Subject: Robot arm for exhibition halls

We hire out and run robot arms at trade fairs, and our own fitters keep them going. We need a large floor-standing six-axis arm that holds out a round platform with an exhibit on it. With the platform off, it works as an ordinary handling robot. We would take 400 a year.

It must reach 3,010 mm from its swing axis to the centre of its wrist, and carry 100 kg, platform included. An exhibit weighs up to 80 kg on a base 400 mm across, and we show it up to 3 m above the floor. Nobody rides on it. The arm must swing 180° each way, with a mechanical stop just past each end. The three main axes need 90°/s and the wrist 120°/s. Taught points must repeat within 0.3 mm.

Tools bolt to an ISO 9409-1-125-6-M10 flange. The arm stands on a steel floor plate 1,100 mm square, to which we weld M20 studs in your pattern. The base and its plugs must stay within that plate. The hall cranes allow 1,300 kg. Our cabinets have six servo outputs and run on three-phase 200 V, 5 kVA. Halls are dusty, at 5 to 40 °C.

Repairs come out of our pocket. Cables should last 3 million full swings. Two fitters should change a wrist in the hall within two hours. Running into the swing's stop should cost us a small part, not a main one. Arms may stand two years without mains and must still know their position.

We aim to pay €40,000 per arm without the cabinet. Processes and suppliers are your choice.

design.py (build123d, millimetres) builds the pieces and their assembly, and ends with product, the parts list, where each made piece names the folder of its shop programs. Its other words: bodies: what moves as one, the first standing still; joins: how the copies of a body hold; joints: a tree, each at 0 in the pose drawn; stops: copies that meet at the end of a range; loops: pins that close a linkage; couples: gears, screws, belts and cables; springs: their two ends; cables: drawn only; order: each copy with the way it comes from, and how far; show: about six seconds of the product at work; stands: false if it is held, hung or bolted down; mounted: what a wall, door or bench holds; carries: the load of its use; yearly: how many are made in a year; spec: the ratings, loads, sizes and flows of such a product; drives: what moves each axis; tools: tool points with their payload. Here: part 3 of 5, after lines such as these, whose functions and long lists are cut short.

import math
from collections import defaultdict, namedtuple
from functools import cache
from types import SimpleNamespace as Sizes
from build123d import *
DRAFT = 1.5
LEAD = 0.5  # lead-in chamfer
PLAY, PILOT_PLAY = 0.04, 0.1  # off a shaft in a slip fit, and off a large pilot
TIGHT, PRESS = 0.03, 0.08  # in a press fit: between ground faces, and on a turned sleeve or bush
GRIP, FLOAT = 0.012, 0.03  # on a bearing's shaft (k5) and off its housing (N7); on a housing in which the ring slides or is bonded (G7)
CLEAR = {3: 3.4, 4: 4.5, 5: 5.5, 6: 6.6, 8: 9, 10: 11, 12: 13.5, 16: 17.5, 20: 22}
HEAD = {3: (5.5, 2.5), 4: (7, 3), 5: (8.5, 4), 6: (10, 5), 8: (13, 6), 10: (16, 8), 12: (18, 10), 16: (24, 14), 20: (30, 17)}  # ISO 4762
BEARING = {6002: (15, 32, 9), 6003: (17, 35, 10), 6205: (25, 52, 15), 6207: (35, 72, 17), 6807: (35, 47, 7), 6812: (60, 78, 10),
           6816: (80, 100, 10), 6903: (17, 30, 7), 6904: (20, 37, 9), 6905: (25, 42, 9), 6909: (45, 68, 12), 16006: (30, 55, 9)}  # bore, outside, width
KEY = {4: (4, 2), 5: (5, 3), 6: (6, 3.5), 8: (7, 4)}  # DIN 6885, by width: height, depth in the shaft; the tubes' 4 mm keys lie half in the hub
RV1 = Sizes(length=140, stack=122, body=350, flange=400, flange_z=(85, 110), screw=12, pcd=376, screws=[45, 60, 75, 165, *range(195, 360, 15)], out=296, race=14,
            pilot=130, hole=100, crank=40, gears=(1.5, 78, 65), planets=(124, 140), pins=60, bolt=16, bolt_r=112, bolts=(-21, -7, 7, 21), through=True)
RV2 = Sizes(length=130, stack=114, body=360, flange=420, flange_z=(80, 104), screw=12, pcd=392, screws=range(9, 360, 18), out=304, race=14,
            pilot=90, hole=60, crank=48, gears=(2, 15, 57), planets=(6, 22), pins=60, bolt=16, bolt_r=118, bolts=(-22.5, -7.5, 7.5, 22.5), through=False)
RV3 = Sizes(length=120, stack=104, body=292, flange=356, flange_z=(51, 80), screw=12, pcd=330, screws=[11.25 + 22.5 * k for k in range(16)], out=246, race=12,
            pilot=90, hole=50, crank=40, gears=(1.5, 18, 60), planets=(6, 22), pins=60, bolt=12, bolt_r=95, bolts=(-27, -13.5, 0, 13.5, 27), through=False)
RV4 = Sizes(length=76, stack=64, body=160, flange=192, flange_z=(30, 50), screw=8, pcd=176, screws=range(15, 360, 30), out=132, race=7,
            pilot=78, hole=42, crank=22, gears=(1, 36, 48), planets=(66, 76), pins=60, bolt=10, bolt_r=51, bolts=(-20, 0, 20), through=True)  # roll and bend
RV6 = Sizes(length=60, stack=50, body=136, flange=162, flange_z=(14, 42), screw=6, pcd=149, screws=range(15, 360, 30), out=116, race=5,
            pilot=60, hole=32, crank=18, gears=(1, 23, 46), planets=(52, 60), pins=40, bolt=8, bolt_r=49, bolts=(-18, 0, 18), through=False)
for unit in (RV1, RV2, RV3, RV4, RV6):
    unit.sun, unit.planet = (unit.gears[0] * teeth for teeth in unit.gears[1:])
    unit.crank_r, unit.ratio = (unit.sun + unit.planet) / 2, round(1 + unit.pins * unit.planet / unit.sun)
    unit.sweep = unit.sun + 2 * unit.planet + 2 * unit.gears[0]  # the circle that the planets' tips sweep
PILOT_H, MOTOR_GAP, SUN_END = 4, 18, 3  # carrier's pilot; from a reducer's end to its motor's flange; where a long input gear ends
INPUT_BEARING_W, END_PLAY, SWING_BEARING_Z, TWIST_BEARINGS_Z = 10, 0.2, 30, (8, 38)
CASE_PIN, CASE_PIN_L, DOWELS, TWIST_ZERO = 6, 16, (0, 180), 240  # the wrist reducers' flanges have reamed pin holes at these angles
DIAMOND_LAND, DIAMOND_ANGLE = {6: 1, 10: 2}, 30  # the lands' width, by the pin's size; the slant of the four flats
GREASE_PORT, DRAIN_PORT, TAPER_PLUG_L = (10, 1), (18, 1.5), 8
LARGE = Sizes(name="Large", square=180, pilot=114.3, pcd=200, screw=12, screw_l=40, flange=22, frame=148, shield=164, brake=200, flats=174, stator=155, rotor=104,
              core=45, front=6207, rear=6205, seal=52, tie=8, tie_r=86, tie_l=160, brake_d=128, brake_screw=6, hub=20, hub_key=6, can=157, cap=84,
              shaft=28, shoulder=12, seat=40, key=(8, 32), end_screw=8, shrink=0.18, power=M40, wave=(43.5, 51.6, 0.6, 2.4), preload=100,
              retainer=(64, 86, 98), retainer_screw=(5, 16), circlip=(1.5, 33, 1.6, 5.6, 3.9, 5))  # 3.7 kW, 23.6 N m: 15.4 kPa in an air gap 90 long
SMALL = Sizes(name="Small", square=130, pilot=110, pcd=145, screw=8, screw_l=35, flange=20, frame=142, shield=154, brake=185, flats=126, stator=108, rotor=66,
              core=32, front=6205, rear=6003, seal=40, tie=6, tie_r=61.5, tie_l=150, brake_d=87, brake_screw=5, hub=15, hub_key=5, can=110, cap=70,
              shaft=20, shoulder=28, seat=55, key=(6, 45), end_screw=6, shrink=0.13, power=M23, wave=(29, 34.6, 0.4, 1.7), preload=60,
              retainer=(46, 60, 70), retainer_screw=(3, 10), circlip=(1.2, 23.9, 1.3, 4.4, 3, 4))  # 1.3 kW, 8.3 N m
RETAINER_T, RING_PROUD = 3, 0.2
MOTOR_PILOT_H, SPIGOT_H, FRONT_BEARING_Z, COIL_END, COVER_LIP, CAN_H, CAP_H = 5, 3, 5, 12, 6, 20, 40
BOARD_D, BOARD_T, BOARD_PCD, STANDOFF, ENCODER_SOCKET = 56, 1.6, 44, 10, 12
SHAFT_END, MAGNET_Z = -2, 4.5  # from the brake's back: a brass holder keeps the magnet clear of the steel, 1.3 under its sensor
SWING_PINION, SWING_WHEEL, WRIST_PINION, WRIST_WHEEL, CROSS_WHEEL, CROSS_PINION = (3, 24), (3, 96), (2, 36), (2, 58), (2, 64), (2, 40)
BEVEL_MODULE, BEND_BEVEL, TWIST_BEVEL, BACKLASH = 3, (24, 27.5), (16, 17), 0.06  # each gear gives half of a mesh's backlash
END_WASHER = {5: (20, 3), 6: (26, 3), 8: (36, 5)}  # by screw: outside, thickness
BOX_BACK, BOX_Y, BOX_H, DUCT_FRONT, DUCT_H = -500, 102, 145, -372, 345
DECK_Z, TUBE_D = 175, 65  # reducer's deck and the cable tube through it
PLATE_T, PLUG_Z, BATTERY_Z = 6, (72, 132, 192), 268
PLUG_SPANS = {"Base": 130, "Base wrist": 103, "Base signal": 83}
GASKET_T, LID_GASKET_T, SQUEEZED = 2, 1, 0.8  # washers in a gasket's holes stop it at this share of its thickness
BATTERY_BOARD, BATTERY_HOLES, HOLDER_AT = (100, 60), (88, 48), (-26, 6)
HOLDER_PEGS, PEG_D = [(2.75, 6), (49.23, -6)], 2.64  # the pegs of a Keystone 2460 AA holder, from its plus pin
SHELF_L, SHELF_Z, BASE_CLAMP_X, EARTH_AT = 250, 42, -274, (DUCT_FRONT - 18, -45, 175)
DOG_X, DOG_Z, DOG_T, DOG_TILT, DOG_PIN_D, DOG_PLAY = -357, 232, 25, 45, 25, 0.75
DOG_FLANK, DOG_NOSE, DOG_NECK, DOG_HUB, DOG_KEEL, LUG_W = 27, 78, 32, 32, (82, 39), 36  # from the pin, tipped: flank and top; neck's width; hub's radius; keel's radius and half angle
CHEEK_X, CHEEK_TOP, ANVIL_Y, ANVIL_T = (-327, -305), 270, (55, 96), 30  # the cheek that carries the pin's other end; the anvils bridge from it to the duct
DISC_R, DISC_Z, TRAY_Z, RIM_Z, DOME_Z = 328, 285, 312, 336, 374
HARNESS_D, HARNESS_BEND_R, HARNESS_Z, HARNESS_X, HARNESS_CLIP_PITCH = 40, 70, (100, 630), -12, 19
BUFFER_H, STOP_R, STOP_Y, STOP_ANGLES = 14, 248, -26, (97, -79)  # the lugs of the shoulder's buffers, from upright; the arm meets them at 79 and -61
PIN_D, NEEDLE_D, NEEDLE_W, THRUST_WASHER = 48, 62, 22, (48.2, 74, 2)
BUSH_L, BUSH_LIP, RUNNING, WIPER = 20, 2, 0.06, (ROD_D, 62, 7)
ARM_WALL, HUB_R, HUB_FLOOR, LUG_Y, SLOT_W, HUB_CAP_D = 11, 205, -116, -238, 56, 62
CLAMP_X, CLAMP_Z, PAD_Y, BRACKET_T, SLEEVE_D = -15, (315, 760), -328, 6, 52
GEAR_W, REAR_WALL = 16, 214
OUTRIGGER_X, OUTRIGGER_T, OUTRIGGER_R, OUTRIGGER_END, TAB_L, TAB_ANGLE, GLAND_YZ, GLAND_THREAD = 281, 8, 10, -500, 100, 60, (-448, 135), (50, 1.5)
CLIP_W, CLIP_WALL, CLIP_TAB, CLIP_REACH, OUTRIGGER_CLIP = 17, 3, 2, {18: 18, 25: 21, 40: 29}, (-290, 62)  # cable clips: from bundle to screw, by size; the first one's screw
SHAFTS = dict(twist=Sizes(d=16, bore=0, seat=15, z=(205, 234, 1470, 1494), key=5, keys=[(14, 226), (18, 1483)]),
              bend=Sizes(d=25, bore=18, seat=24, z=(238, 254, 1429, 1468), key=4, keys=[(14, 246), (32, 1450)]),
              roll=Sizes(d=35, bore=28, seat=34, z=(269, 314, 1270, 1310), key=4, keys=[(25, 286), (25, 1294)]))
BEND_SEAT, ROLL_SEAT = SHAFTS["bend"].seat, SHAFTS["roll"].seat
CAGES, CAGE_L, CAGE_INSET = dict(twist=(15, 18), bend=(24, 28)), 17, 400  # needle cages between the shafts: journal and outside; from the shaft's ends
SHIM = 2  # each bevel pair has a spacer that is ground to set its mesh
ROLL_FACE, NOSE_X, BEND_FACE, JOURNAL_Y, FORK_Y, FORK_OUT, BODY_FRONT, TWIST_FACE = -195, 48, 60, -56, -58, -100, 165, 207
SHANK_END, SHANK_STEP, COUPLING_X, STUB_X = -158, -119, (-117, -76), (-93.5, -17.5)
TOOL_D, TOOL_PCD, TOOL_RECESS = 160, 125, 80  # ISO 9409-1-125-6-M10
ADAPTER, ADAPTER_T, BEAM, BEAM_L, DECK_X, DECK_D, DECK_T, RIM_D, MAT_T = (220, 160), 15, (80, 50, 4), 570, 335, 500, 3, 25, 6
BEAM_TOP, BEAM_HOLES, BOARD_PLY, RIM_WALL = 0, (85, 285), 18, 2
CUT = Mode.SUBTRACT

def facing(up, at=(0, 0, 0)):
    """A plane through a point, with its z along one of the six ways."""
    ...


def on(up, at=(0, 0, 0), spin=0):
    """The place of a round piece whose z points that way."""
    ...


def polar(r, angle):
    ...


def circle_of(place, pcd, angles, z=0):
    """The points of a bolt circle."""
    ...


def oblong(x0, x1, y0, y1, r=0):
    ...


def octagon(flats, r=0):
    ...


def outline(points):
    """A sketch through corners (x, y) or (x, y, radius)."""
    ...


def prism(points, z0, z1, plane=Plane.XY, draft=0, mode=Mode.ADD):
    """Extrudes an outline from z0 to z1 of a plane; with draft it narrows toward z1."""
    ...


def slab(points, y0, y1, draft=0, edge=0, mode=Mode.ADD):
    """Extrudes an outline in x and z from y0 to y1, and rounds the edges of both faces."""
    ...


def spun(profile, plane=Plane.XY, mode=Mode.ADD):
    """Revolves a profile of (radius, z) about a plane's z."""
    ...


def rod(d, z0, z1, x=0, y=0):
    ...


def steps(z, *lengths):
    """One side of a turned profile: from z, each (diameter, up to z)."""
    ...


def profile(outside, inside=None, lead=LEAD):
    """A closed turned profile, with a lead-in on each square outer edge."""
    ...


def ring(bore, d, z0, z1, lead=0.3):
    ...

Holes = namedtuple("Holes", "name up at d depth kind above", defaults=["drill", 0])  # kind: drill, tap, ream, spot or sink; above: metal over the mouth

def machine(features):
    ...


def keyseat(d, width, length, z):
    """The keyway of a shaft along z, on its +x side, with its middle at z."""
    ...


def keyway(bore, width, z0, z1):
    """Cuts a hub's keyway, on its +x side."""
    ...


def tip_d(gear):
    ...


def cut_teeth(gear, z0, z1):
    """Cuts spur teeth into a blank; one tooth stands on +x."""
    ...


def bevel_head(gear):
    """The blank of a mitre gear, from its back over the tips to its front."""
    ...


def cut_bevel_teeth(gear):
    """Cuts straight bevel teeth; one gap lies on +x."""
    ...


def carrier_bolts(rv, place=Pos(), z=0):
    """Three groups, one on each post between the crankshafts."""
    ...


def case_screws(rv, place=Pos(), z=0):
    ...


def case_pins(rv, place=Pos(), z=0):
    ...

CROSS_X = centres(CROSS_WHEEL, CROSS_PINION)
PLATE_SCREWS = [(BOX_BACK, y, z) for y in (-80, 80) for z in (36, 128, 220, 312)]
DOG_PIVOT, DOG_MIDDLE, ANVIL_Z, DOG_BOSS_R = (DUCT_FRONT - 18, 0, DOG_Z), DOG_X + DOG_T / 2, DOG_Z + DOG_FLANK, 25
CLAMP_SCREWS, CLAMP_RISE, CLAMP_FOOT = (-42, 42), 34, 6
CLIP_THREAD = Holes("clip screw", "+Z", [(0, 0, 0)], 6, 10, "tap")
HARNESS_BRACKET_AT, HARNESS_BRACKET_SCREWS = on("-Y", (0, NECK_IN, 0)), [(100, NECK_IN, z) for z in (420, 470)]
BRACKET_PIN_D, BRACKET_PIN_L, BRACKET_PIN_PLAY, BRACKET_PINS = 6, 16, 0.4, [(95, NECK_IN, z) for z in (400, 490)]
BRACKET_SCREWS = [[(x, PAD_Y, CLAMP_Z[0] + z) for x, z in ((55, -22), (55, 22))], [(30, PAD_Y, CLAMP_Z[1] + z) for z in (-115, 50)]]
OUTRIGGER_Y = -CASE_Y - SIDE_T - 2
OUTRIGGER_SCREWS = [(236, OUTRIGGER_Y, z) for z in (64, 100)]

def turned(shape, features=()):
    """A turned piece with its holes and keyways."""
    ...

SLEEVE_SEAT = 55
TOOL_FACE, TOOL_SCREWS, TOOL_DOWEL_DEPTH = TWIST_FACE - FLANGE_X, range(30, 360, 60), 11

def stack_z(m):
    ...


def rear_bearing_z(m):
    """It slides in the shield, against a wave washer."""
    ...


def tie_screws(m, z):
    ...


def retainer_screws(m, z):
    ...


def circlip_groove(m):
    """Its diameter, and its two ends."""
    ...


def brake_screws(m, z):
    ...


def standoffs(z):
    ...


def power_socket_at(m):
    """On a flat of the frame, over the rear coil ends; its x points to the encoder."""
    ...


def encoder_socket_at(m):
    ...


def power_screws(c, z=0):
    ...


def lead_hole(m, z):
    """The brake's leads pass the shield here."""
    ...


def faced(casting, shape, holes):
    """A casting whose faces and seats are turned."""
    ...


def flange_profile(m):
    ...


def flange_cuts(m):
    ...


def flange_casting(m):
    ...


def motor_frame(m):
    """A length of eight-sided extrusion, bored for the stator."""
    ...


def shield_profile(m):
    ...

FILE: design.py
def shield_cuts(m):
    through = m.shield - m.frame + SPIGOT_H + 2
    return [Holes("brake screws", "+Z", brake_screws(m, m.shield), m.brake_screw, through, "tap"), Holes("tie screws", "+Z", tie_screws(m, m.shield), CLEAR[m.tie], through),
            Holes("lead hole", "+Z", lead_hole(m, m.shield), 7, through)]


def shield_casting(m):
    with BuildPart() as p:
        prism(octagon(m.flats, 4), m.shield + 2, m.frame - 2, draft=DRAFT)
        spun([(0, m.frame - SPIGOT_H - 2), (m.stator / 2 + 2, m.frame - SPIGOT_H - 2), (m.stator / 2 + 3, m.frame), (0, m.frame)])
    return p.part


def cover_profile(m):
    return profile(steps(m.shield, (1.1 * m.flats, m.shield + COVER_LIP), (m.can, m.brake + CAN_H), (m.cap, m.brake + CAP_H)), lead=1.5)


def cover_cuts(m):
    return [Holes("tie screws", "-Z", tie_screws(m, m.shield), CLEAR[m.tie], COVER_LIP + 2),
            Holes("socket thread", "+Z", [encoder_socket_at(m).position], (ENCODER_SOCKET, 1), 7, "tap")]


def cover_room(m):
    return [(0, m.shield - 2), (m.can / 2 - 3.5, m.shield - 2), (m.can / 2 - 4.6, m.brake + CAN_H - 7, 2), (m.cap / 2 - 4, m.brake + CAN_H - 7, 3), (m.cap / 2 - 5, m.brake + CAP_H - 4, 3),
            (0, m.brake + CAP_H - 4)]


def cover_casting(m):
    with BuildPart() as p:
        prism(octagon(m.flats, 4), m.shield - 2, m.shield + COVER_LIP + 2, draft=DRAFT)
        spun([(0, m.shield), (m.can / 2 + 3, m.shield), (m.can / 2 + 1.6, m.brake + CAN_H + 2, 3), (m.cap / 2 + 2.2, m.brake + CAN_H + 2, 2), (m.cap / 2 + 1.6, m.brake + CAP_H + 2, 3),
              (0, m.brake + CAP_H + 2)])
        spun(cover_room(m), mode=CUT)
    return p.part


def shaft_profile(m):
    (front, _, front_w), (rear, _, rear_w), (z0, z1), end = BEARING[m.front], BEARING[m.rear], stack_z(m), m.brake + SHAFT_END
    tip = -m.shoulder - m.seat
    return profile(steps(tip, (m.shaft - PLAY, -m.shoulder), (front + GRIP, FRONT_BEARING_Z + front_w), (front + 7, z0 - 6), (m.core + 4, z0), (m.core - PLAY, z1), (rear + 5, rear_bearing_z(m)),
                         (rear + GRIP, m.frame + rear_w - 1), (m.hub - PLAY, end)), [(0, tip), (0, end - 1.5), *steps(end - 1.5, (6.1, end))], 0.7)


def hub_key_z(m):
    return m.shield + 11


def shaft_cuts(m):
    return [keyseat(m.shaft, *m.key, -m.shoulder - m.seat / 2), keyseat(m.hub, m.hub_key, 14, hub_key_z(m)),
            Holes("end screw", "-Z", [(0, 0, -m.shoulder - m.seat)], m.end_screw, 20, "tap")]


def motor_shaft(m):
    d, z0, z1 = circlip_groove(m)
    with BuildPart() as p:
        spun(shaft_profile(m))
        spun(oblong(d / 2, d, z0, z1), mode=CUT)
        machine(shaft_cuts(m))
    return p.part


def stator_stack(m):
    bore = m.rotor / 2 + 0.8
    with BuildPart() as p:
        spun(oblong(bore, (m.stator + m.shrink) / 2, *stack_z(m)))
        add(coil_sides(m), mode=CUT)
    return p.part


def coil_sides(m):
    inner, outer = m.rotor / 2 + 3, m.stator / 2 - 8
    slot = outline([polar(inner, -6), polar(outer, -8), polar(outer, 8), polar(inner, 6)])
    z0, z1 = stack_z(m)
    return [Rot(0, 0, a) * Solid.extrude(Pos(0, 0, z0) * slot, (0, 0, z1 - z0)) for a in range(0, 360, 30)]


def windings(m):
    z0, z1 = stack_z(m)
    with BuildPart() as p:
        add(coil_sides(m))
        for z, way in ((z0, -1), (z1, 1)):
            spun([(m.rotor / 2 + 2, z), (m.stator / 2 - 5, z), (m.stator / 2 - 5, z + way * COIL_END, 4), (m.rotor / 2 + 2, z + way * COIL_END, 4)])
    return p.part


def rotor(m):
    """Ten magnets on a laminated core."""
    with BuildPart() as p:
        spun(oblong(m.core / 2, m.rotor / 2, *stack_z(m)))
        add([Rot(0, 0, a) * Solid.make_box(5, 3, m.frame, Plane((m.rotor / 2 - 4, -1.5, 0))) for a in range(0, 360, 36)], mode=CUT)
    return p.part


def brake_body(m):
    """Friction plate, spacer sleeves, armature and coil body."""
    with BuildPart() as p:
        for z0, z1 in ((m.shield, m.shield + 4), (m.shield + 10, m.brake)):
            spun(ring(m.hub + 14, m.brake_d, z0, z1))
        add([rod(m.brake_screw + 4, m.shield, m.brake, at.X, at.Y) for at in brake_screws(m, 0)])
        machine([Holes("screws", "+Z", brake_screws(m, m.brake), CLEAR[m.brake_screw], m.brake - m.shield), brake_threads(m)])
    return p.part


def brake_threads(m):
    return Holes("standoffs", "+Z", standoffs(m.brake), 3, 8, "tap")


def brake_disc(m):
    with BuildPart() as p:
        spun(profile(steps(m.shield + 1, (m.hub + 12, m.shield + 4.1), (m.brake_d - 3.4 * m.brake_screw - 6, m.shield + 9.9), (m.hub + 12, m.shield + 21)),
                     steps(m.shield + 1, (m.hub, m.shield + 21))))
        keyway(m.hub, m.hub_key, m.shield, m.brake)
    return p.part


HOLDER_TOP = MAGNET_Z - SHAFT_END + 1.5
MAGNET_HOLDER = profile(steps(-1.2, (6.1 - PLAY, 0), (12, HOLDER_TOP)), [(0, -1.2), (0, HOLDER_TOP - 1.5), *steps(HOLDER_TOP - 1.5, (6.1, HOLDER_TOP))], 0.7)


def make_magnet_holder():
    return turned(MAGNET_HOLDER)


def make_large_motor_flange():
    return faced(flange_casting(LARGE), flange_profile(LARGE), flange_cuts(LARGE))


def make_large_motor_frame():
    return motor_frame(LARGE)


def make_large_motor_shield():
    return faced(shield_casting(LARGE), shield_profile(LARGE), shield_cuts(LARGE))


def make_large_motor_cover():
    return faced(cover_casting(LARGE), cover_profile(LARGE), cover_cuts(LARGE))


def make_large_motor_shaft():
    return motor_shaft(LARGE)


def make_large_bearing_retainer():
    return flat_piece(SHEETS["large_bearing_retainer"])


def make_small_motor_flange():
    return faced(flange_casting(SMALL), flange_profile(SMALL), flange_cuts(SMALL))


def make_small_motor_frame():
    return motor_frame(SMALL)


def make_small_motor_shield():
    return faced(shield_casting(SMALL), shield_profile(SMALL), shield_cuts(SMALL))


def make_small_motor_cover():
    return faced(cover_casting(SMALL), cover_profile(SMALL), cover_cuts(SMALL))


def make_small_motor_shaft():
    return motor_shaft(SMALL)


def make_small_bearing_retainer():
    return flat_piece(SHEETS["small_bearing_retainer"])


# ---------------------------------------------------------------- Reducers, bought. Their discs and crankshafts are drawn at rest, without gear teeth


def disc_zone(rv):
    return round(0.38 * rv.stack), round(0.7 * rv.stack)


def throw(rv):
    return 1.5 if rv.race > 10 else 1


def pin_ring(rv):
    """Radius of the circle of pins, and of one pin."""
    return rv.out / 2 + rv.race - 1, 0.36 * rv.race


def post(rv, angle, room=0):
    outer, inner, spread = rv.out / 2 - rv.race - 1 + room, rv.hole / 2 + rv.race + 6 - room, 30 + math.degrees(room / rv.crank_r)
    return [polar(outer, angle + k * spread / 2) for k in range(-2, 3)] + [polar(inner, angle + s * (spread - 12)) for s in (1, -1)]


def case_holes(rv):
    low, high = rv.flange_z
    at = case_screws(rv, z=high)
    return Holes("case screws", "+Z", at, rv.screw, high - low, "tap") if rv is RV1 else Holes("case screws", "+Z", at, CLEAR[rv.screw], high - low)


def carrier_threads(rv):
    return Holes("carrier bolts", "-Z", carrier_bolts(rv), rv.bolt, 1.75 * rv.bolt, "tap")


def reducer_case(rv):
    (z0, z1), (circle, pin), bore = disc_zone(rv), pin_ring(rv), rv.out + 2 * rv.race
    with BuildPart() as p:
        spun(profile(steps(3, (rv.body - PILOT_PLAY, rv.flange_z[0]), (rv.flange, rv.flange_z[1]), (rv.body - PILOT_PLAY, rv.stack)), steps(3, (bore, z0), (2 * circle, z1), (bore, rv.stack)), 0.8))
        add([rod(2 * pin, z0 + 0.5, z1 - 0.5, *polar(circle, (k + 0.5) * 360 / rv.pins)) for k in range(rv.pins)], clean=False)
        machine([case_holes(rv)])
        if rv in (RV4, RV6):
            add([rod(CASE_PIN + 2 * GRIP, *rv.flange_z, at.X, at.Y) for at in case_pins(rv)], mode=CUT, clean=False)
    return p.part


def reducer_carrier(rv):
    z0, z1 = disc_zone(rv)
    with BuildPart() as p:
        spun(profile(steps(-PILOT_H, (rv.pilot - 2 * PLAY, 0), (rv.out, z0)), steps(-PILOT_H, (rv.hole, z0))))
        spun(ring(rv.hole, rv.out, z1, rv.stack))
        for angle in (60, 180, 300):
            prism(post(rv, angle), z0, z1)
        add([rod(rv.crank, 6, rv.stack, *polar(rv.crank_r, a)) for a in (0, 120, 240)], mode=CUT)
        add([rod(rv.planet + 4, rv.planets[0], rv.planets[1] + 1, *polar(rv.crank_r, a)) for a in (0, 120, 240)], mode=CUT)
        seats = carrier_bolts(rv, z=rv.stack - rv.bolt - 1)
        machine([Holes("bolts", "+Z", seats, CLEAR[rv.bolt], rv.stack), Holes("heads", "+Z", seats, HEAD[rv.bolt][0] + 1, 0, "spot", rv.bolt + 1)] if rv.through else [carrier_threads(rv)])
    return p.part

def reducer_disc(rv):
    """A disc with one lobe fewer than the case has pins."""
    (z0, z1), (circle, pin), e, lobes = disc_zone(rv), pin_ring(rv), throw(rv), rv.pins - 1
    points = [polar(circle - pin - 2 * e - 0.2 + e * (0, 1, 0, -1)[k % 4], k * 90 / lobes) for k in range(4 * lobes + 1)]
    with BuildPart() as p:
        extrude(Face(Wire([Edge.make_three_point_arc(*points[k:k + 3]) for k in range(0, 4 * lobes, 2)])), (z1 - z0) / 2 - 0.2)
        add([rod(rv.hole + 4, 0, z1), *[rod(rv.crank + 2 * e, 0, z1, *polar(rv.crank_r, a)) for a in (0, 120, 240)],
             *[Solid.extrude(outline(post(rv, a, e + 1)), (0, 0, z1)) for a in (60, 180, 300)]], mode=CUT)
    return p.part


def reducer_crank(rv):
    """Two eccentrics half a turn apart, and the planet gear that drives them."""
    (z0, z1), e = disc_zone(rv), throw(rv)
    with BuildPart() as p:
        add(rod(rv.crank - PLAY, 6, rv.stack + 2))
        spun(profile(steps(rv.planets[0], (rv.planet - 0.6, rv.planets[1]))))
        add([rod(rv.crank + 2 * e, z0, (z0 + z1) / 2, e), rod(rv.crank + 2 * e, (z0 + z1) / 2, z1, -e)])
    return p.part


def main_bearing(rv):
    return turned(ring(rv.out + 0.1, rv.out + 2 * rv.race, 0, 1.5 * rv.race))


def lip_seal(shaft, outside, width):
    """Its closed side lies on z = 0. Its lip and its rubber rim are drawn free."""
    r, o = shaft / 2, outside / 2 + PRESS
    return turned([(r + 2, 0), (o, 0), (o, width), (o - 1.5, width), (o - 1.5, 1.5), (r + 3, 1.5), (r + 2, width - 1), (r - 0.4, width - 2)])


def output_seal(rv):
    return lip_seal(rv.out - 0.2 * rv.race, rv.out + 2 * rv.race, rv.race)


def input_bearing(shaft, rv):
    """An open ball bearing, through which the grease flows to its outlet; drawn as one ring"""
    return turned(ring(shaft + 0.06, rv.hole, 0, INPUT_BEARING_W))


SWING_WHEEL_Z, SWING_WHEEL_W = 147, 23
SWING_WHEEL_SCREWS = Holes("wheel screws", "+Z", circle_of(Pos(), 98, range(0, 360, 60), SWING_WHEEL_Z), 8, 15, "tap")
BEND_INPUT_THREAD = Holes("end screw", "-Z", [(0, 0, BEND_BEVEL[1] + 0.5 - BEND_FACE)], 6, 16, "tap")
TWIST_INPUT_THREAD = Holes("end screw", "+Z", [(0, 0, TWIST_FACE - CROSS_X - TWIST_BEVEL[1] - 0.5)], 5, 13, "tap")


def make_swing_input_gear():
    collar = SWING_BEARING_Z + INPUT_BEARING_W + END_PLAY
    return turned(profile(steps(SWING_BEARING_Z, (80, collar), (86, collar + 10), (80, RV1.stack + 2), (RV1.sun, SWING_WHEEL_Z), (80 + GRIP, 186.5)),
                          steps(SWING_BEARING_Z, (68, 186.5))), [SWING_WHEEL_SCREWS])


def sun_end(rv):
    """In the motor's frame."""
    return SUN_END - rv.length - MOTOR_GAP


def long_input_gear(rv):
    """In its motor's frame: a hub on the shaft, and a slim stem that reaches through the carrier to the planets."""
    end = -LARGE.shoulder - LARGE.seat - 1
    with BuildPart() as p:
        spun(profile(steps(sun_end(rv), (rv.sun, end - 8), (44, -LARGE.shoulder)), steps(sun_end(rv), (CLEAR[8], end), (LARGE.shaft, -LARGE.shoulder))))
        keyway(LARGE.shaft, LARGE.key[0], end, 0)
    return p.part


def make_shoulder_input_gear():
    return long_input_gear(RV2)


def make_elbow_input_gear():
    return long_input_gear(RV3)


def make_roll_input_gear():
    with BuildPart() as p:
        spun(profile(steps(50, (RV4.sun, 77), (52, 80), (45 + GRIP, 118)), steps(50, (30, 84), (ROLL_SEAT, 118))))
        keyway(ROLL_SEAT, SHAFTS["roll"].key, 84, 118)
    return p.part


def make_bend_input_gear():
    return turned(profile(steps(BEND_INPUT_THREAD.at[0][2], (20 + GRIP, -10 + SHIM), (26, 2), (20, RV4.stack), (RV4.sun, RV4.length), (24, 78), (20 + GRIP, 87))), [keyseat(20, 6, 14, -21), BEND_INPUT_THREAD])


def make_twist_input_gear():
    collar = TWIST_BEARINGS_Z[1] + INPUT_BEARING_W + END_PLAY
    return turned(profile(steps(TWIST_BEARINGS_Z[0], (15, collar), (19, RV6.stack), (RV6.sun, 68), (15 + GRIP, TWIST_INPUT_THREAD.at[0][2]))), [keyseat(15, 5, 14, 76.5), TWIST_INPUT_THREAD])


# ---------------------------------------------------------------- Gears and shafts

Wheel = namedtuple("Wheel", "gear teeth_z shape bore key cuts", defaults=[()])
PINION_L = SMALL.seat + 1
SWING_WHEEL_SEATS = [at - Vector(0, 0, SWING_WHEEL_Z - 13) for at in SWING_WHEEL_SCREWS.at]
WHEELS = {
    "swing_pinion": Wheel(SWING_PINION, (0, 26), profile(steps(0, (tip_d(SWING_PINION), 26), (50, LARGE.seat + 1)), steps(0, (LARGE.shaft, LARGE.seat + 1))), LARGE.shaft, 8),
    "swing_wheel": Wheel(SWING_WHEEL, (0, SWING_WHEEL_W), profile(steps(0, (tip_d(SWING_WHEEL), SWING_WHEEL_W)), steps(0, (80, 13), (250, SWING_WHEEL_W))), 80, 0,
                         [Holes("wheel screws", "+Z", SWING_WHEEL_SEATS, CLEAR[8], 14)]),
    "end_pinion": Wheel(WRIST_PINION, (0, GEAR_W + 1), profile(steps(0, (tip_d(WRIST_PINION), GEAR_W + 1), (36, PINION_L)), steps(0, (SMALL.shaft, PINION_L))), SMALL.shaft, 6),
    "middle_pinion": Wheel(WRIST_PINION, (19.5, 36.5), profile(steps(0, (36, 19.5), (tip_d(WRIST_PINION), 36.5), (36, PINION_L)), steps(0, (SMALL.shaft, PINION_L))), SMALL.shaft, 6),
    "twist_wheel": Wheel(WRIST_WHEEL, (0, GEAR_W), ring(15 - GRIP, tip_d(WRIST_WHEEL), 0, GEAR_W), 15 - GRIP, 5),
    "bend_wheel": Wheel(WRIST_WHEEL, (0, GEAR_W), ring(BEND_SEAT - GRIP, tip_d(WRIST_WHEEL), 0, GEAR_W), BEND_SEAT - GRIP, 4),
    "roll_wheel": Wheel(WRIST_WHEEL, (0, GEAR_W), profile(steps(0, (tip_d(WRIST_WHEEL), GEAR_W), (52, 32), (45 + GRIP, 56)), steps(0, (42 + FLOAT, 9.5), (ROLL_SEAT - GRIP, 56)), 0.3), ROLL_SEAT - GRIP, 4),
    "cross_wheel": Wheel(CROSS_WHEEL, (0, 20), ring(20, tip_d(CROSS_WHEEL), 0, 20, LEAD), 20, 6),
    "cross_pinion": Wheel(CROSS_PINION, (0, 20), ring(20, tip_d(CROSS_PINION), 0, 20, LEAD), 20, 6),
}
CROSS_END = -92
BEVELS = {
    "bend_bevel_pinion": Wheel(BEND_BEVEL, None, profile([*steps(SHANK_END, (34.4, -66), (35 + GRIP, -50), (38.5, -39)), *bevel_head(BEND_BEVEL)],
                                                         steps(SHANK_END, (BEND_SEAT, SHANK_STEP), (30 + FLOAT, -46), (32 + FLOAT, -BEND_BEVEL[1]))), BEND_SEAT, 4),
    "bend_bevel_gear": Wheel(BEND_BEVEL, None, profile([*steps(-50, (40, -39)), *bevel_head(BEND_BEVEL)], steps(-50, (20, -BEND_BEVEL[1]))), 20, 6),
    "twist_bevel_gear": Wheel(TWIST_BEVEL, None, profile([*steps(-35, (30 + GRIP, -27)), *bevel_head(TWIST_BEVEL)], steps(-35, (15, -TWIST_BEVEL[1]))), 15, 5),
    "cross_shaft": Wheel(TWIST_BEVEL, None, profile([*steps(CROSS_END + 0.5, (20 + GRIP, -31 + SHIM), (25, -27)), *bevel_head(TWIST_BEVEL)]), 0, 0,
                         [keyseat(20, 6, 14, CROSS_END + 10), Holes("end screw", "-Z", [(0, 0, CROSS_END + 0.5)], 6, 16, "tap")]),
}


def gear(w):
    with BuildPart() as p:
        spun(w.shape)
        if w.key:
            keyway(round(w.bore), w.key, SHANK_END, 100)
        machine(w.cuts)
        if w.teeth_z:
            cut_teeth(w.gear, *w.teeth_z)
        else:
            cut_bevel_teeth(w.gear)
    return p.part


def make_swing_pinion():
    return gear(WHEELS["swing_pinion"])


def make_swing_wheel():
    return gear(WHEELS["swing_wheel"])


def make_end_pinion():
    return gear(WHEELS["end_pinion"])


def make_middle_pinion():
    return gear(WHEELS["middle_pinion"])


def make_twist_wheel():
    return gear(WHEELS["twist_wheel"])


def make_bend_wheel():
    return gear(WHEELS["bend_wheel"])


def make_roll_wheel():
    return gear(WHEELS["roll_wheel"])


def make_cross_wheel():
    return gear(WHEELS["cross_wheel"])


def make_cross_pinion():
    return gear(WHEELS["cross_pinion"])


def make_bend_bevel_pinion():
    return gear(BEVELS["bend_bevel_pinion"])


def make_bend_bevel_gear():
    return gear(BEVELS["bend_bevel_gear"])


def make_twist_bevel_gear():
    return gear(BEVELS["twist_bevel_gear"])


def make_cross_shaft():
    return gear(BEVELS["cross_shaft"])


def cage_seats(axis):
    """Where the sunk journals of a shaft begin."""
    z = SHAFTS[axis].z
    return [z[0] + CAGE_INSET, round(z[3]) - CAGE_INSET] if axis in CAGES else []


def drive_shaft_profile(axis):
    """The front ends slide in the wrist's hubs, and the bar's rear end in its bearing; the wheels' seats are tight."""
    s = SHAFTS[axis]
    journals = [length for z in cage_seats(axis) for length in ((s.d, z - 0.2), (CAGES[axis][0] - GRIP, z + CAGE_L + 0.2))]
    sliding = [] if s.bore else [(s.seat - GRIP, REAR_WALL + 1)]
    outside = steps(s.z[0], *sliding, (s.seat + GRIP, s.z[1]), *journals, (s.d, s.z[2]), (s.seat - PLAY, s.z[3]))
    (r0, z0), *middle, (r1, z1) = outside
    outside = [(r0 - LEAD, z0), (r0, z0 + LEAD), *middle, (r1, z1 - LEAD), (r1 - LEAD, z1)]
    r = s.bore / 2
    return outside + ([(r + 0.3, z1), (r, z1 - 1), (r, z0 + 1), (r + 0.3, z0)] if r else [(0, z1), (0, z0)])


def drive_shaft_cuts(axis):
    s = SHAFTS[axis]
    return [keyseat(s.seat, s.key, *at) for at in s.keys]


def drive_shaft(axis):
    return turned(drive_shaft_profile(axis), drive_shaft_cuts(axis))


def make_twist_shaft():
    return drive_shaft("twist")


def make_bend_shaft():
    return drive_shaft("bend")


def make_roll_shaft():
    return drive_shaft("roll")


STUB_KEYS = [(14, COUPLING_X[1] - 9), (14, -27)]
TWIST_STUB = profile(steps(STUB_X[0], (15 + GRIP, COUPLING_X[1]), (17 + GRIP, COUPLING_X[1] + BEARING[6903][2]), (20, -46), (15 + GRIP, STUB_X[1])), lead=0.3)
TWIST_STUB_CUTS = [*[keyseat(15, 5, *key) for key in STUB_KEYS], Holes("end screw", "+Z", [(0, 0, STUB_X[1])], 5, 13, "tap")]
TWIST_COUPLING = profile(steps(COUPLING_X[0], (27, COUPLING_X[1] - 1.5), (22, COUPLING_X[1])), steps(COUPLING_X[0], (15 - GRIP, COUPLING_X[1])), 0.6)


def make_twist_stub():
    return turned(TWIST_STUB, TWIST_STUB_CUTS)


def make_twist_coupling():
    """Pressed on the stub; the twist shaft slides in its other end."""
    with BuildPart() as p:
        spun(TWIST_COUPLING)
        keyway(15, 5, *COUPLING_X)
    return p.part


BEARING_RING = profile(steps(-27, (124 - PILOT_PLAY, -6), (149, 0)), steps(-27, (68 + FLOAT, -13), (62, 0)))
HUB_CAP = profile(steps(-8, (HUB_CAP_D + PRESS, 0)), lead=1)
HUB_CAP_CUTS = [Holes("grease outlet", "+Z", [(0, 0, 0)], GREASE_PORT, 10, "tap")]
SLEEVE_BAND = (JOURNAL_Y, -44)  # it is tight only here, between its bearings
BEARING_SLEEVE = profile(steps(-68, (60 + GRIP, SLEEVE_BAND[0]), (SLEEVE_SEAT + PRESS / 2, SLEEVE_BAND[1]), (SLEEVE_SEAT - PLAY, -31)), steps(-68, (37 + FLOAT, -59), (33, -40), (37 + FLOAT, -31)))
BEARING_SLEEVE_CUTS = [Holes("puller threads", "-Z", circle_of(Pos(), 48, (0, 180), -68), 4, 8, "tap")]
TUBE_ENDS, TUBE_BORE = (DECK_Z - 32, DOME_Z + 6), 60
CABLE_TUBE = profile(steps(TUBE_ENDS[0], (TUBE_D + PRESS, DECK_Z - 5), (69, DECK_Z + 1), (TUBE_D, TUBE_ENDS[1])), steps(TUBE_ENDS[0], (TUBE_BORE, TUBE_ENDS[1])), 0.8)


def make_hub_cap():
    return turned(HUB_CAP, HUB_CAP_CUTS)


def make_bearing_ring():
    return turned(BEARING_RING)


def make_bearing_sleeve():
    return turned(BEARING_SLEEVE, BEARING_SLEEVE_CUTS)


def make_cable_tube():
    return turned(CABLE_TUBE)


# ---------------------------------------------------------------- Sheet pieces, boards and the platform

Sheet = namedtuple("Sheet", "thickness corners holes windows cuts", defaults=[(), (), ()])  # holes: x, y, diameter; cuts are made after the laser
SOCKET_SCREWS = {span: [(x, y) for x in (-span / 2, span / 2) for y in (-16, 16)] for span in PLUG_SPANS.values()}
SOCKETS = list(zip(PLUG_SPANS.values(), PLUG_Z))
LID_SCREWS = [(x, y) for x in (-59, 59) for y in (-39, 39)]
BATTERY_SCREWS = [(sx * BATTERY_HOLES[0] / 2, sy * BATTERY_HOLES[1] / 2) for sx in (-1, 1) for sy in (-1, 1)]


def arm_bracket(corners, k):
    return Sheet(BRACKET_T, corners, [(x, z - CLAMP_Z[k], CLEAR[8]) for x, _, z in BRACKET_SCREWS[k]],
                 cuts=[Holes("clamp screws", "+Z", [(CLAMP_X + x, 0, BRACKET_T) for x in CLAMP_SCREWS], 6, BRACKET_T + 2, "tap")])


# The two clips are screwed down on opposite sides of the harness, so that its twist doesn't bend their tabs
HARNESS_CLIP_SCREWS = [(HARNESS_X + side * CLIP_REACH[HARNESS_D], HARNESS_Z[1] + CLIP_W / 2 + k * HARNESS_CLIP_PITCH, BRACKET_T) for k, side in enumerate((1, -1))]
HARNESS_BRACKET_EDGE = [(82, 388, 8), (118, 388, 8), (118, 472, 30), (29, 625, 30), (29, 648, 8), (0, 669, 8), (-53, 669, 8), (-53, 640, 30)]


def harness_bracket():
    r, ((x, _, low), (_, _, high)) = (BRACKET_PIN_D + BRACKET_PIN_PLAY) / 2, BRACKET_PINS
    return Sheet(BRACKET_T, HARNESS_BRACKET_EDGE, [(x, high, 2 * r), *[(at[0], at[2], CLEAR[8]) for at in HARNESS_BRACKET_SCREWS]],
                 [oblong(x - r, x + r, low - r - 1, low + r + 1, r)], [Holes("clip screws", "+Z", HARNESS_CLIP_SCREWS, 6, BRACKET_T + 2, "tap")])


def dog_outline():
    """Its keel rights it on a dry pin, so that the lug always meets a flank and never the head's top. Tipped, one flank of the head stands upright before the lug, and the other lies level on an anvil."""
    slope, (keel, spread) = math.radians(DOG_TILT), DOG_KEEL
    waist = (DOG_NECK / 2 + DOG_FLANK * math.cos(slope)) / math.sin(slope)
    neck, corner, top = (tuple(Vector(-y, z).rotate(Axis.Z, -DOG_TILT))[:2] for y, z in ((DOG_FLANK, waist), (DOG_FLANK, DOG_NOSE + 2), (DOG_FLANK + 5, DOG_NOSE + 2)))
    half = [(*polar(keel, spread - 90), 5), (DOG_HUB, -DOG_HUB / math.tan(math.radians(spread)), 20), (DOG_HUB, 16, 24), (DOG_NECK / 2, DOG_HUB, 12), (*neck, 8), (*corner, 2), (*top, 4)]
    return [(0, -keel / math.cos(math.radians(spread)), keel - 7), *half, *[(-y, z, r) for y, z, r in half[::-1]]]


def bearing_retainer(m):
    return Sheet(RETAINER_T, m.retainer[2], [(0, 0, m.retainer[0]), *[(at.X, at.Y, CLEAR[m.retainer_screw[0]]) for at in retainer_screws(m, 0)]])


def end_washer(d):
    outside, thickness = END_WASHER[d]
    return Sheet(thickness, outside, [(0, 0, CLEAR[d])])


PLATE_EDGE, LID_EDGE, LID_WINDOW = oblong(-93, 93, -324, -24, 10), oblong(-68, 68, -47, 47, 8), oblong(-54, 54, -34, 34, 8)
# Just outside an exhibit's base of 400, and clear of the beam: M10 bolts hold clamps or strap eyes here, with their nuts under the deck
EXHIBIT_HOLES = [(*polar(218, 22.5 + 45 * k), CLEAR[10]) for k in range(8)]
SHEETS = {
    "connector_plate": Sheet(PLATE_T, PLATE_EDGE, [(y, -z, CLEAR[6]) for _, y, z in PLATE_SCREWS],
                             [*[oblong(11 - span / 2, span / 2 - 11, -z - 17.5, -z + 17.5, 3) for span, z in SOCKETS], [(x, y - BATTERY_Z, r) for x, y, r in LID_WINDOW]],
                             [Holes("socket screws", "+Z", [(x, y - z, PLATE_T) for span, z in SOCKETS for x, y in SOCKET_SCREWS[span]], 4, PLATE_T + 1.5, "tap"),
                              Holes("lid screws", "+Z", [(x, y - BATTERY_Z, PLATE_T) for x, y in LID_SCREWS], 4, PLATE_T + 1.5, "tap")]),
    "connector_gasket": Sheet(GASKET_T, PLATE_EDGE, [(y, -z, 12.5) for _, y, z in PLATE_SCREWS], [oblong(-68, 68, -310, -40, 15)]),
    "battery_lid": Sheet(PLATE_T, LID_EDGE, cuts=[Holes("lid screws", "+Z", [(x, y, PLATE_T) for x, y in LID_SCREWS], CLEAR[4], PLATE_T + 1),
                                                  Holes("standoffs", "+Z", [(x, y, PLATE_T) for x, y in BATTERY_SCREWS], 3, PLATE_T + 1, "tap")]),
    "lid_gasket": Sheet(LID_GASKET_T, LID_EDGE, [(x, y, 9.5) for x, y in LID_SCREWS], [LID_WINDOW]),
    "cable_shelf": Sheet(PLATE_T, oblong(BOX_BACK, BOX_BACK + SHELF_L, -53, 53),
                         cuts=[Holes("clamp screws", "+Z", [(BASE_CLAMP_X, y, PLATE_T) for y in CLAMP_SCREWS], 6, PLATE_T + 2, "tap")]),
    "end_washer_m5": end_washer(5),
    "end_washer_m6": end_washer(6),
    "end_washer_m8": end_washer(8),
    "large_bearing_retainer": bearing_retainer(LARGE),
    "small_bearing_retainer": bearing_retainer(SMALL),
    "stop_dog": Sheet(DOG_T, dog_outline(), cuts=[Holes("pin", "+Z", [(0, 0, DOG_T)], DOG_PIN_D, DOG_T + 1, "ream")]),
    "lower_bracket": arm_bracket(oblong(-72, 74, -38, 38, 8), 0),
    "upper_bracket": arm_bracket(oblong(-72, 62, -135, 70, 8), 1),
    "harness_bracket": harness_bracket(),
    "adapter_plate": Sheet(ADAPTER_T, oblong(-ADAPTER[0] / 2, ADAPTER[0] / 2, -ADAPTER[1] / 2, ADAPTER[1] / 2, ADAPTER[1] / 2), cuts=[
        Holes("flange screws", "+Z", circle_of(Pos(), TOOL_PCD, TOOL_SCREWS, ADAPTER_T), CLEAR[10], ADAPTER_T + 1),
        Holes("dowel", "+Z", circle_of(Pos(), TOOL_PCD, [0], ADAPTER_T), 10, ADAPTER_T + 1, "ream")]),
    "platform_deck": Sheet(DECK_T, DECK_D, EXHIBIT_HOLES),
    "platform_board": Sheet(BOARD_PLY, DECK_D - RIM_D - 3, EXHIBIT_HOLES),
    "platform_mat": Sheet(MAT_T, DECK_D - RIM_D - 3, EXHIBIT_HOLES),
}


def blank(sheet):
    """What the laser cuts."""
    edge = outline(sheet.corners).outer_wire() if isinstance(sheet.corners, list) else Wire.make_circle(sheet.corners / 2)
    return Face(edge, [Wire.make_circle(d / 2, Plane((x, y, 0))) for x, y, d in sheet.holes] + [outline(w).outer_wire() for w in sheet.windows])


def flat_piece(sheet):
    with BuildPart() as p:
        extrude(blank(sheet), sheet.thickness)
        machine(sheet.cuts)
    return p.part


def make_connector_plate():
    return flat_piece(SHEETS["connector_plate"])


def make_connector_gasket():
    return flat_piece(SHEETS["connector_gasket"])


def make_battery_lid():
    return flat_piece(SHEETS["battery_lid"])


def make_lid_gasket():
    return flat_piece(SHEETS["lid_gasket"])


def make_cable_shelf():
    return flat_piece(SHEETS["cable_shelf"])


def make_end_washer_m5():
    return flat_piece(SHEETS["end_washer_m5"])


def make_end_washer_m6():
    return flat_piece(SHEETS["end_washer_m6"])


def make_end_washer_m8():
    return flat_piece(SHEETS["end_washer_m8"])


def make_stop_dog():
    return flat_piece(SHEETS["stop_dog"])


DOG_PIN = profile(steps(DOG_PIVOT[0] - CHEEK_X[1] + 1, (DOG_PIN_D - RUNNING, -24), (DOG_PIN_D + TIGHT, 0), (DOG_PIN_D + 7, 4)), lead=1)  # tight in the duct's wall
DOG_PIN_CUTS = [Holes("puller thread", "+Z", [(0, 0, 4)], 8, 12, "tap")]


def make_dog_pin():
    return turned(DOG_PIN, DOG_PIN_CUTS)


def make_lower_bracket():
    return flat_piece(SHEETS["lower_bracket"])


def make_upper_bracket():
    return flat_piece(SHEETS["upper_bracket"])


def make_harness_bracket():
    return flat_piece(SHEETS["harness_bracket"])


def make_adapter_plate():
    return flat_piece(SHEETS["adapter_plate"])


def make_platform_deck():
    return flat_piece(SHEETS["platform_deck"])


def make_platform_board():
    return flat_piece(SHEETS["platform_board"])


def make_platform_mat():
    return flat_piece(SHEETS["platform_mat"])


def make_encoder_board():
    return flat_piece(Sheet(BOARD_T, BOARD_D, [(at.X, at.Y, 3.2) for at in standoffs(0)]))


def make_battery_board():
    w, h = BATTERY_BOARD
    return flat_piece(Sheet(BOARD_T, oblong(-w / 2, w / 2, -h / 2, h / 2), [(x, y, 3.2) for x, y in BATTERY_SCREWS] + [(HOLDER_AT[0] + x, HOLDER_AT[1] + y, PEG_D) for x, y in HOLDER_PEGS]))


FOOT_BACK, ROOT_Z, TAB_Z, USER_SOCKET, SOCKET_EDGE = 220, (46, 120), (125, 195), 30, 30
WEB_EDGES = [[(-330, ROOT_Z[0]), (-478, 80), (-482, TAB_Z[0])], [(-400, TAB_Z[1]), (-300, ROOT_Z[1])]]  # y, z of its lower and upper edge
TAB = Pos(OUTRIGGER_X, OUTRIGGER_END, sum(TAB_Z) / 2) * Rot(0, 0, TAB_ANGLE) * on("+X", (0, SOCKET_EDGE - TAB_L, 0))
FIRST_CLIP = on("+X", (OUTRIGGER_X, *OUTRIGGER_CLIP), -90)


def make_outrigger():
    """The bent bracket that holds the sleeve out from the elbow."""
    t, r, x, y = OUTRIGGER_T, OUTRIGGER_R, OUTRIGGER_X, OUTRIGGER_Y
    along, across = Vector(*polar(1, TAB_ANGLE - 90)), Vector(*polar(1, TAB_ANGLE))
    tip = Vector(x, OUTRIGGER_END) + along * TAB_L
    with BuildPart() as p:
        prism([(FOOT_BACK, y), (x, y, r + t), (x, OUTRIGGER_END, r), tuple(tip)[:2], tuple(tip - across * t)[:2], (x - t, OUTRIGGER_END - t * math.tan(math.radians(TAB_ANGLE / 2)), r + t),
               (x - t, y - t, r), (FOOT_BACK, y - t)], 0, 250)
        prism([(0, ROOT_Z[0]), *WEB_EDGES[0], (-700, TAB_Z[0]), (-700, TAB_Z[1]), *WEB_EDGES[1], (0, ROOT_Z[1])], 200, 400, Plane.YZ, mode=Mode.INTERSECT)
        add([facing("+X", (x, *GLAND_YZ)) * rod(GLAND_THREAD[0] + 0.5, -t, 0), TAB * rod(USER_SOCKET + 0.5, -t - 1, 1), FIRST_CLIP * rod(CLIP_THREAD.d, -t, 0),
             *[facing("-Y", at) * rod(CLEAR[8], 0, t) for at in OUTRIGGER_SCREWS]], mode=CUT)
    return p.part


BEAM_CUTS = [Holes("cross holes", "-Y", [(x, -BEAM[0] / 2, 0) for x in BEAM_HOLES], 10, BEAM[0] + 1)]


def make_platform_beam():
    """Box tube, mitred at its open end."""
    w, h, wall = BEAM
    with BuildPart() as p:
        prism(oblong(-w / 2, w / 2, -h / 2, h / 2, 2 * wall), 0, BEAM_L + h, Plane.YZ)
        prism(oblong(wall - w / 2, w / 2 - wall, wall - h / 2, h / 2 - wall, wall), 0, BEAM_L + h, Plane.YZ, mode=CUT)
        split(bisect_by=Plane((BEAM_L - h / 2, 0, 0), z_dir=(-1, 0, 1)))
        machine(BEAM_CUTS)
    return p.part


def make_platform_rim():
    with BuildPart() as p:
        Torus(DECK_D / 2, RIM_D / 2)
        Torus(DECK_D / 2, RIM_D / 2 - RIM_WALL, mode=CUT)
    return p.part


# ---------------------------------------------------------------- Standard parts and bought fittings


def hexagon(flats):
    return [polar(flats / math.sqrt(3), a) for a in range(0, 360, 60)]


def cap_screw(d, length):
    head, key = HEAD[d]
    with BuildPart() as p:
        spun([(0, -length), (d / 2, -length), (d / 2, 0), (head / 2, 0), (head / 2, d), (0, d)])
        prism(hexagon(key), 0.45 * d, d, mode=CUT)
    return p.part


STUD_L, SET_SCREW_L = 60, 12


def make_set_screw():
    with BuildPart() as p:
        spun([(0, -SET_SCREW_L), (5.4, -SET_SCREW_L), (6, 0.6 - SET_SCREW_L), (6, 0), (0, 0)])
        prism(hexagon(6), -4.7, 0, mode=CUT)
    return p.part


def make_anchor_stud():
    """Welded to the cell's floor plate."""
    return turned(profile(steps(-STUD_L, (20, 0)), lead=1.5))


def make_anchor_nut():
    with BuildPart() as p:
        spun([(10, 0), (15, 0), (17.3, 1.9), (17.3, 16.1), (15, 18), (14.1, 18), (12, 24), (10, 24)])
        prism(hexagon(30), 0, 24, mode=Mode.INTERSECT)
    return p.part


def make_standoff():
    with BuildPart() as p:
        spun(profile(steps(0, (6.49, STANDOFF)), lead=0.44))
        prism([(y, x) for x, y in hexagon(5.5)], 0, STANDOFF, mode=Mode.INTERSECT)
        add(rod(3, 4, STANDOFF), mode=CUT)
        spun([(0, -6), (1.2, -6), (1.5, -5.7), *steps(-0.75, (3, -0.75), (2.35, 0))[1:], (0, 0)])
    return p.part


def make_encoder_magnet():
    return turned(oblong(0, 3, 0, 3))


def nut(d, flats, height):
    with BuildPart() as p:
        prism(hexagon(flats), 0, height)
        add(rod(d, 0, height), mode=CUT)
    return p.part


def washer(bore, outside, thickness):
    return turned(oblong(bore / 2, outside / 2, 0, thickness))


def wave_washer(bore, outside, thickness, height):
    """Three waves, at their working height; free, they are twice as high."""
    rise = (height - thickness) / 2
    edges = [Edge.make_spline([(*polar(d / 2, a), rise + polar(rise, 3 * a)[0]) for a in range(0, 360, 10)], periodic=True) for d in (bore, outside)]
    with BuildPart() as p:
        extrude(Face.make_surface_from_curves(*edges), thickness, dir=(0, 0, 1))
    return p.part


def make_thrust_cage():
    return washer(16.2, 28.8, 2)  # its needles are left out


def half_cage(journal, outside):
    """One half of a split cage, with its needles."""
    row, needle = (journal + outside) / 4, (outside - journal) / 2 - GRIP
    with BuildPart() as p:
        spun(oblong(row - 0.4 * needle, row + 0.3 * needle, 0, CAGE_L))
        split(bisect_by=facing("+Y", (0, 0.02, 0)))
        add([rod(needle, 2, CAGE_L - 2, *polar(row, a)) for a in range(15, 180, 25)])
    return p.part


def make_earth_lug():
    """Its wire leaves toward +x."""
    with BuildPart() as p:
        prism([(-5, -5, 5), (5, -5), (10.5, -2), (10.5, 2), (5, 5), (-5, 5, 5)], 0, 1.7)
        add(on("+X", (0, 0, 2.8)) * rod(5.5, 10, 18))
        add([rod(6.4, 0, 2), on("+X", (0, 0, 2.8)) * rod(3.8, 11, 18)], mode=CUT)
    return p.part


def make_tube_grommet():
    r, rim = TUBE_BORE / 2, TUBE_D / 2 - 0.5  # its rim passes the tube's seat
    return turned([(r - 2.5, -10), (r - PLAY, -10), (r - PLAY, 0), (rim, 0), (rim, 4, 1), (r - 2.5, 4, 3)])


def ball_row(size):
    """Radius of a bearing's row, and of one ball."""
    bore, outside, width = BEARING[size]
    return (bore + outside) / 4, min(0.15 * (outside - bore), 0.33 * width)


def bearing_ring(size, outer):
    (bore, outside, width), (row, ball) = BEARING[size], ball_row(size)
    with BuildPart() as p:
        spun(ring(2 * row + 1.2 * ball, outside, 0, width) if outer else ring(bore, 2 * row - 1.2 * ball, 0, width))
        with Locations((0, 0, width / 2)):
            Torus(row, ball + 0.02, mode=CUT)
    return p.part


def bearing_balls(size):
    """The balls in their cage."""
    (row, ball), middle = ball_row(size), BEARING[size][2] / 2
    with BuildPart() as p:
        spun(oblong(row - 0.35 * ball, row + 0.35 * ball, middle - 0.5, middle + 0.5))
        with Locations((0, 0, middle)), PolarLocations(row, round(1.7 * row / ball), start_angle=7):
            Sphere(ball)
    return p.part


def parallel_key(width, length):
    with BuildPart() as p:
        with BuildSketch():
            SlotOverall(length, width)
        extrude(amount=KEY[width][0])
        chamfer(p.edges().filter_by(Plane.XY), 0.3 if width > 4 else 0.2)
    return p.part


def make_dowel():
    return turned(profile(steps(0, (10 + GRIP, 24)), lead=1))


def make_bracket_pin():
    return turned(profile(steps(0, (BRACKET_PIN_D + GRIP, BRACKET_PIN_L)), lead=0.6))


def diamond_pin(d, length):
    """A round shank that is pressed in so tight that it cannot turn, and a head that locates along y and is relieved along x."""
    middle, land = length / 2, DIAMOND_LAND[d] / 2
    waist = land + math.sqrt((d / 2) ** 2 - land ** 2) * math.tan(math.radians(DIAMOND_ANGLE))
    inward, outward = polar(0.6 * d, 90 - DIAMOND_ANGLE)
    relief = [(waist, 0), (waist - inward, outward), (d, outward), (d, -outward), (waist - inward, -outward)]
    with BuildPart() as p:
        spun(profile(steps(0, (d + TIGHT, middle), (d - PLAY, length)), lead=d / 10))
        for side in (-1, 1):
            prism([(side * x, y) for x, y in relief], middle, length, mode=CUT)
    return p.part

def circlip(m):
    """Sprung into its groove; it thins toward its lugs."""
    thickness, groove, _, lug, back, wide = m.circlip
    r = groove / 2
    with BuildPart() as p:
        with BuildSketch():
            with Locations((0, 0.2 * back)):
                Circle(r + 0.8 * back)
            with Locations((-wide, -0.6 * r), (wide, -0.6 * r)):
                Rectangle(wide, r + lug, align=(Align.CENTER, Align.MAX))
            Circle(r + lug, mode=Mode.INTERSECT)
            Circle(r, mode=CUT)
            Rectangle(wide, r + 2 * lug, align=(Align.CENTER, Align.MAX), mode=CUT)
            with Locations(*[(x, -math.sqrt((r + lug - wide / 2) ** 2 - x ** 2)) for x in (-wide, wide)]):
                Circle(wide / 4, mode=CUT)
        extrude(amount=thickness)
    return p.part


def make_needle_bearing():
    """Its ring, needles and two seals are drawn as one"""
    bore, needle = PIN_D + FLOAT, 3
    with BuildPart() as p:
        spun(profile(steps(0, (NEEDLE_D, NEEDLE_W)), steps(0, (bore, 4), (bore + 1.8 * needle, NEEDLE_W - 4), (bore, NEEDLE_W))))
        add([rod(needle, 4.5, NEEDLE_W - 4.5, *polar((bore + needle) / 2, a)) for a in range(6, 360, 12)])
    return p.part


def taper_plug(d, key):
    with BuildPart() as p:
        spun(profile(steps(-TAPER_PLUG_L, (d, 0))))
        prism(hexagon(key), -4, 0, mode=CUT)
    return p.part


def sealing_cap(d):
    return turned([(0, 0), (d / 2 + PLAY, 0), (d / 2 + PLAY, 7.5), (d / 2 - 0.5, 8), (d / 2 - 2.5, 8), (d / 2 - 2.5, 2), (0, 2)])


def make_grease_nipple():
    with BuildPart() as p:
        spun([(0, -5.5), (4.4, -5.5), (5, -4.9), (5, 0), (3, 3), (2.45, 4.4), (2.45, 5.8), (3.25, 6.8), (3.25, 7.9), (1.6, 10.5), (1, 10.5), (1, 10), (0, 10.5)])
        prism([(y, x) for x, y in hexagon(11)], 0, 3)
        add(rod(2.5, -5.5, 3), mode=CUT)
    return p.part


def make_grease_plug():
    with BuildPart() as p:
        spun(profile(steps(-8, (10, 0), (14, 3))))
        prism(hexagon(5), -2, 3, mode=CUT)
    return p.part


def make_stop_buffer():
    return turned([(0, -20), (4, -20), (4, 0), (20, 0), (20, BUFFER_H, 4), (0, BUFFER_H)])


def motor_socket(d):
    return turned(profile(steps(-7, (d, 0), (d + 4, 3), (d, 14)), steps(-7, (d - 3.5, 14))))


PLUG_RISE, PLUG_REACH = 24, 34


def motor_plug(d):
    """A right-angle plug with a coupling ring; its cable leaves toward +x."""
    with BuildPart() as p:
        spun([(d / 2, 4), (d / 2 + 2.5, 4), (d / 2 + 2.5, PLUG_RISE + d / 2 + 4, 4), (0, PLUG_RISE + d / 2 + 4), (0, 14), (d / 2, 14)])
        add(facing("+X", (0, 0, PLUG_RISE)) * rod(d / 2 + 8, 0, PLUG_REACH))
    return p.part


def power_mouth(c):
    return on("+X", (c.d, 0, c.rise))


def power_plug_at(m):
    return power_socket_at(m) * power_mouth(m.power)


def power_socket(c):
    """A flange, an elbow and a threaded mouth that looks toward +x."""
    length, width, t = c.flange
    with BuildPart() as p:
        prism(oblong(-length / 2, length / 2, -width / 2, width / 2, 3), 0, t)
        slab([(1 - length / 2, t), (length / 2 - 1, t), (length / 2 - 1, c.rise + c.d / 2 + 1), (1 - length / 2, c.rise + c.d / 2 + 1, 0.7 * c.d)], -c.d / 2 - 0.5, c.d / 2 + 0.5)
        add(power_mouth(c) * rod(c.d, length / 2 - 1 - c.d, 0))
        add([rod(c.bore, 0, c.rise), power_mouth(c) * rod(c.d - 4, -10, 0), *[rod(CLEAR[c.screw[0]], 0, t, at.X, at.Y) for at in power_screws(c)]], mode=CUT)
    return p.part


def power_plug(c):
    """A straight plug: coupling ring, body and cable gland."""
    return turned(profile(steps(-10, (c.d + 6, c.d / 4), (c.d, 1.3 * c.d), (c.cable + 10, 1.7 * c.d)), [*steps(-10, (c.d, 0)), (0, 0), (0, 1.7 * c.d)], 1))


def base_socket(span):
    half = span / 2
    with BuildPart() as p:
        prism(oblong(-half - 5, half + 5, -21.5, 21.5, 4), 0, 5)
        prism(oblong(5 - half, half - 5, -20, 20, 5), 5, 26)
        for z0, z1 in ((0, 12), (16, 26)):
            prism(oblong(11 - half, half - 11, -17, 17, 3), z0, z1, mode=CUT)
        add([rod(CLEAR[4], 0, 5, x, y) for x, y in SOCKET_SCREWS[span]], mode=CUT)
    return p.part


HOOD_END = 98


def base_plug(span):
    half = span / 2
    with BuildPart() as p:
        prism(oblong(11 - half, half - 11, -17, 17, 3), 16, 26)
        prism(oblong(5 - half, half - 5, -21.5, 21.5, 8), 26, 76, draft=2)
        prism(hexagon(34), 76, 86)
        add(rod(32, 86, HOOD_END))
    return p.part


GLAND_L = 96


def make_sleeve_gland():
    return turned(profile(steps(-GLAND_L, (68, -70), (74, -12), (64, 0), (GLAND_THREAD[0], 16)), steps(-GLAND_L, (SLEEVE_D + 1, -10), (44, 16)), 1.2))


def make_user_socket():
    return turned(profile(steps(-16, (USER_SOCKET, 0), (48, 6), (42, 36)), [*steps(-16, (20, 0)), (0, 0), (0, 36)], 1.5))
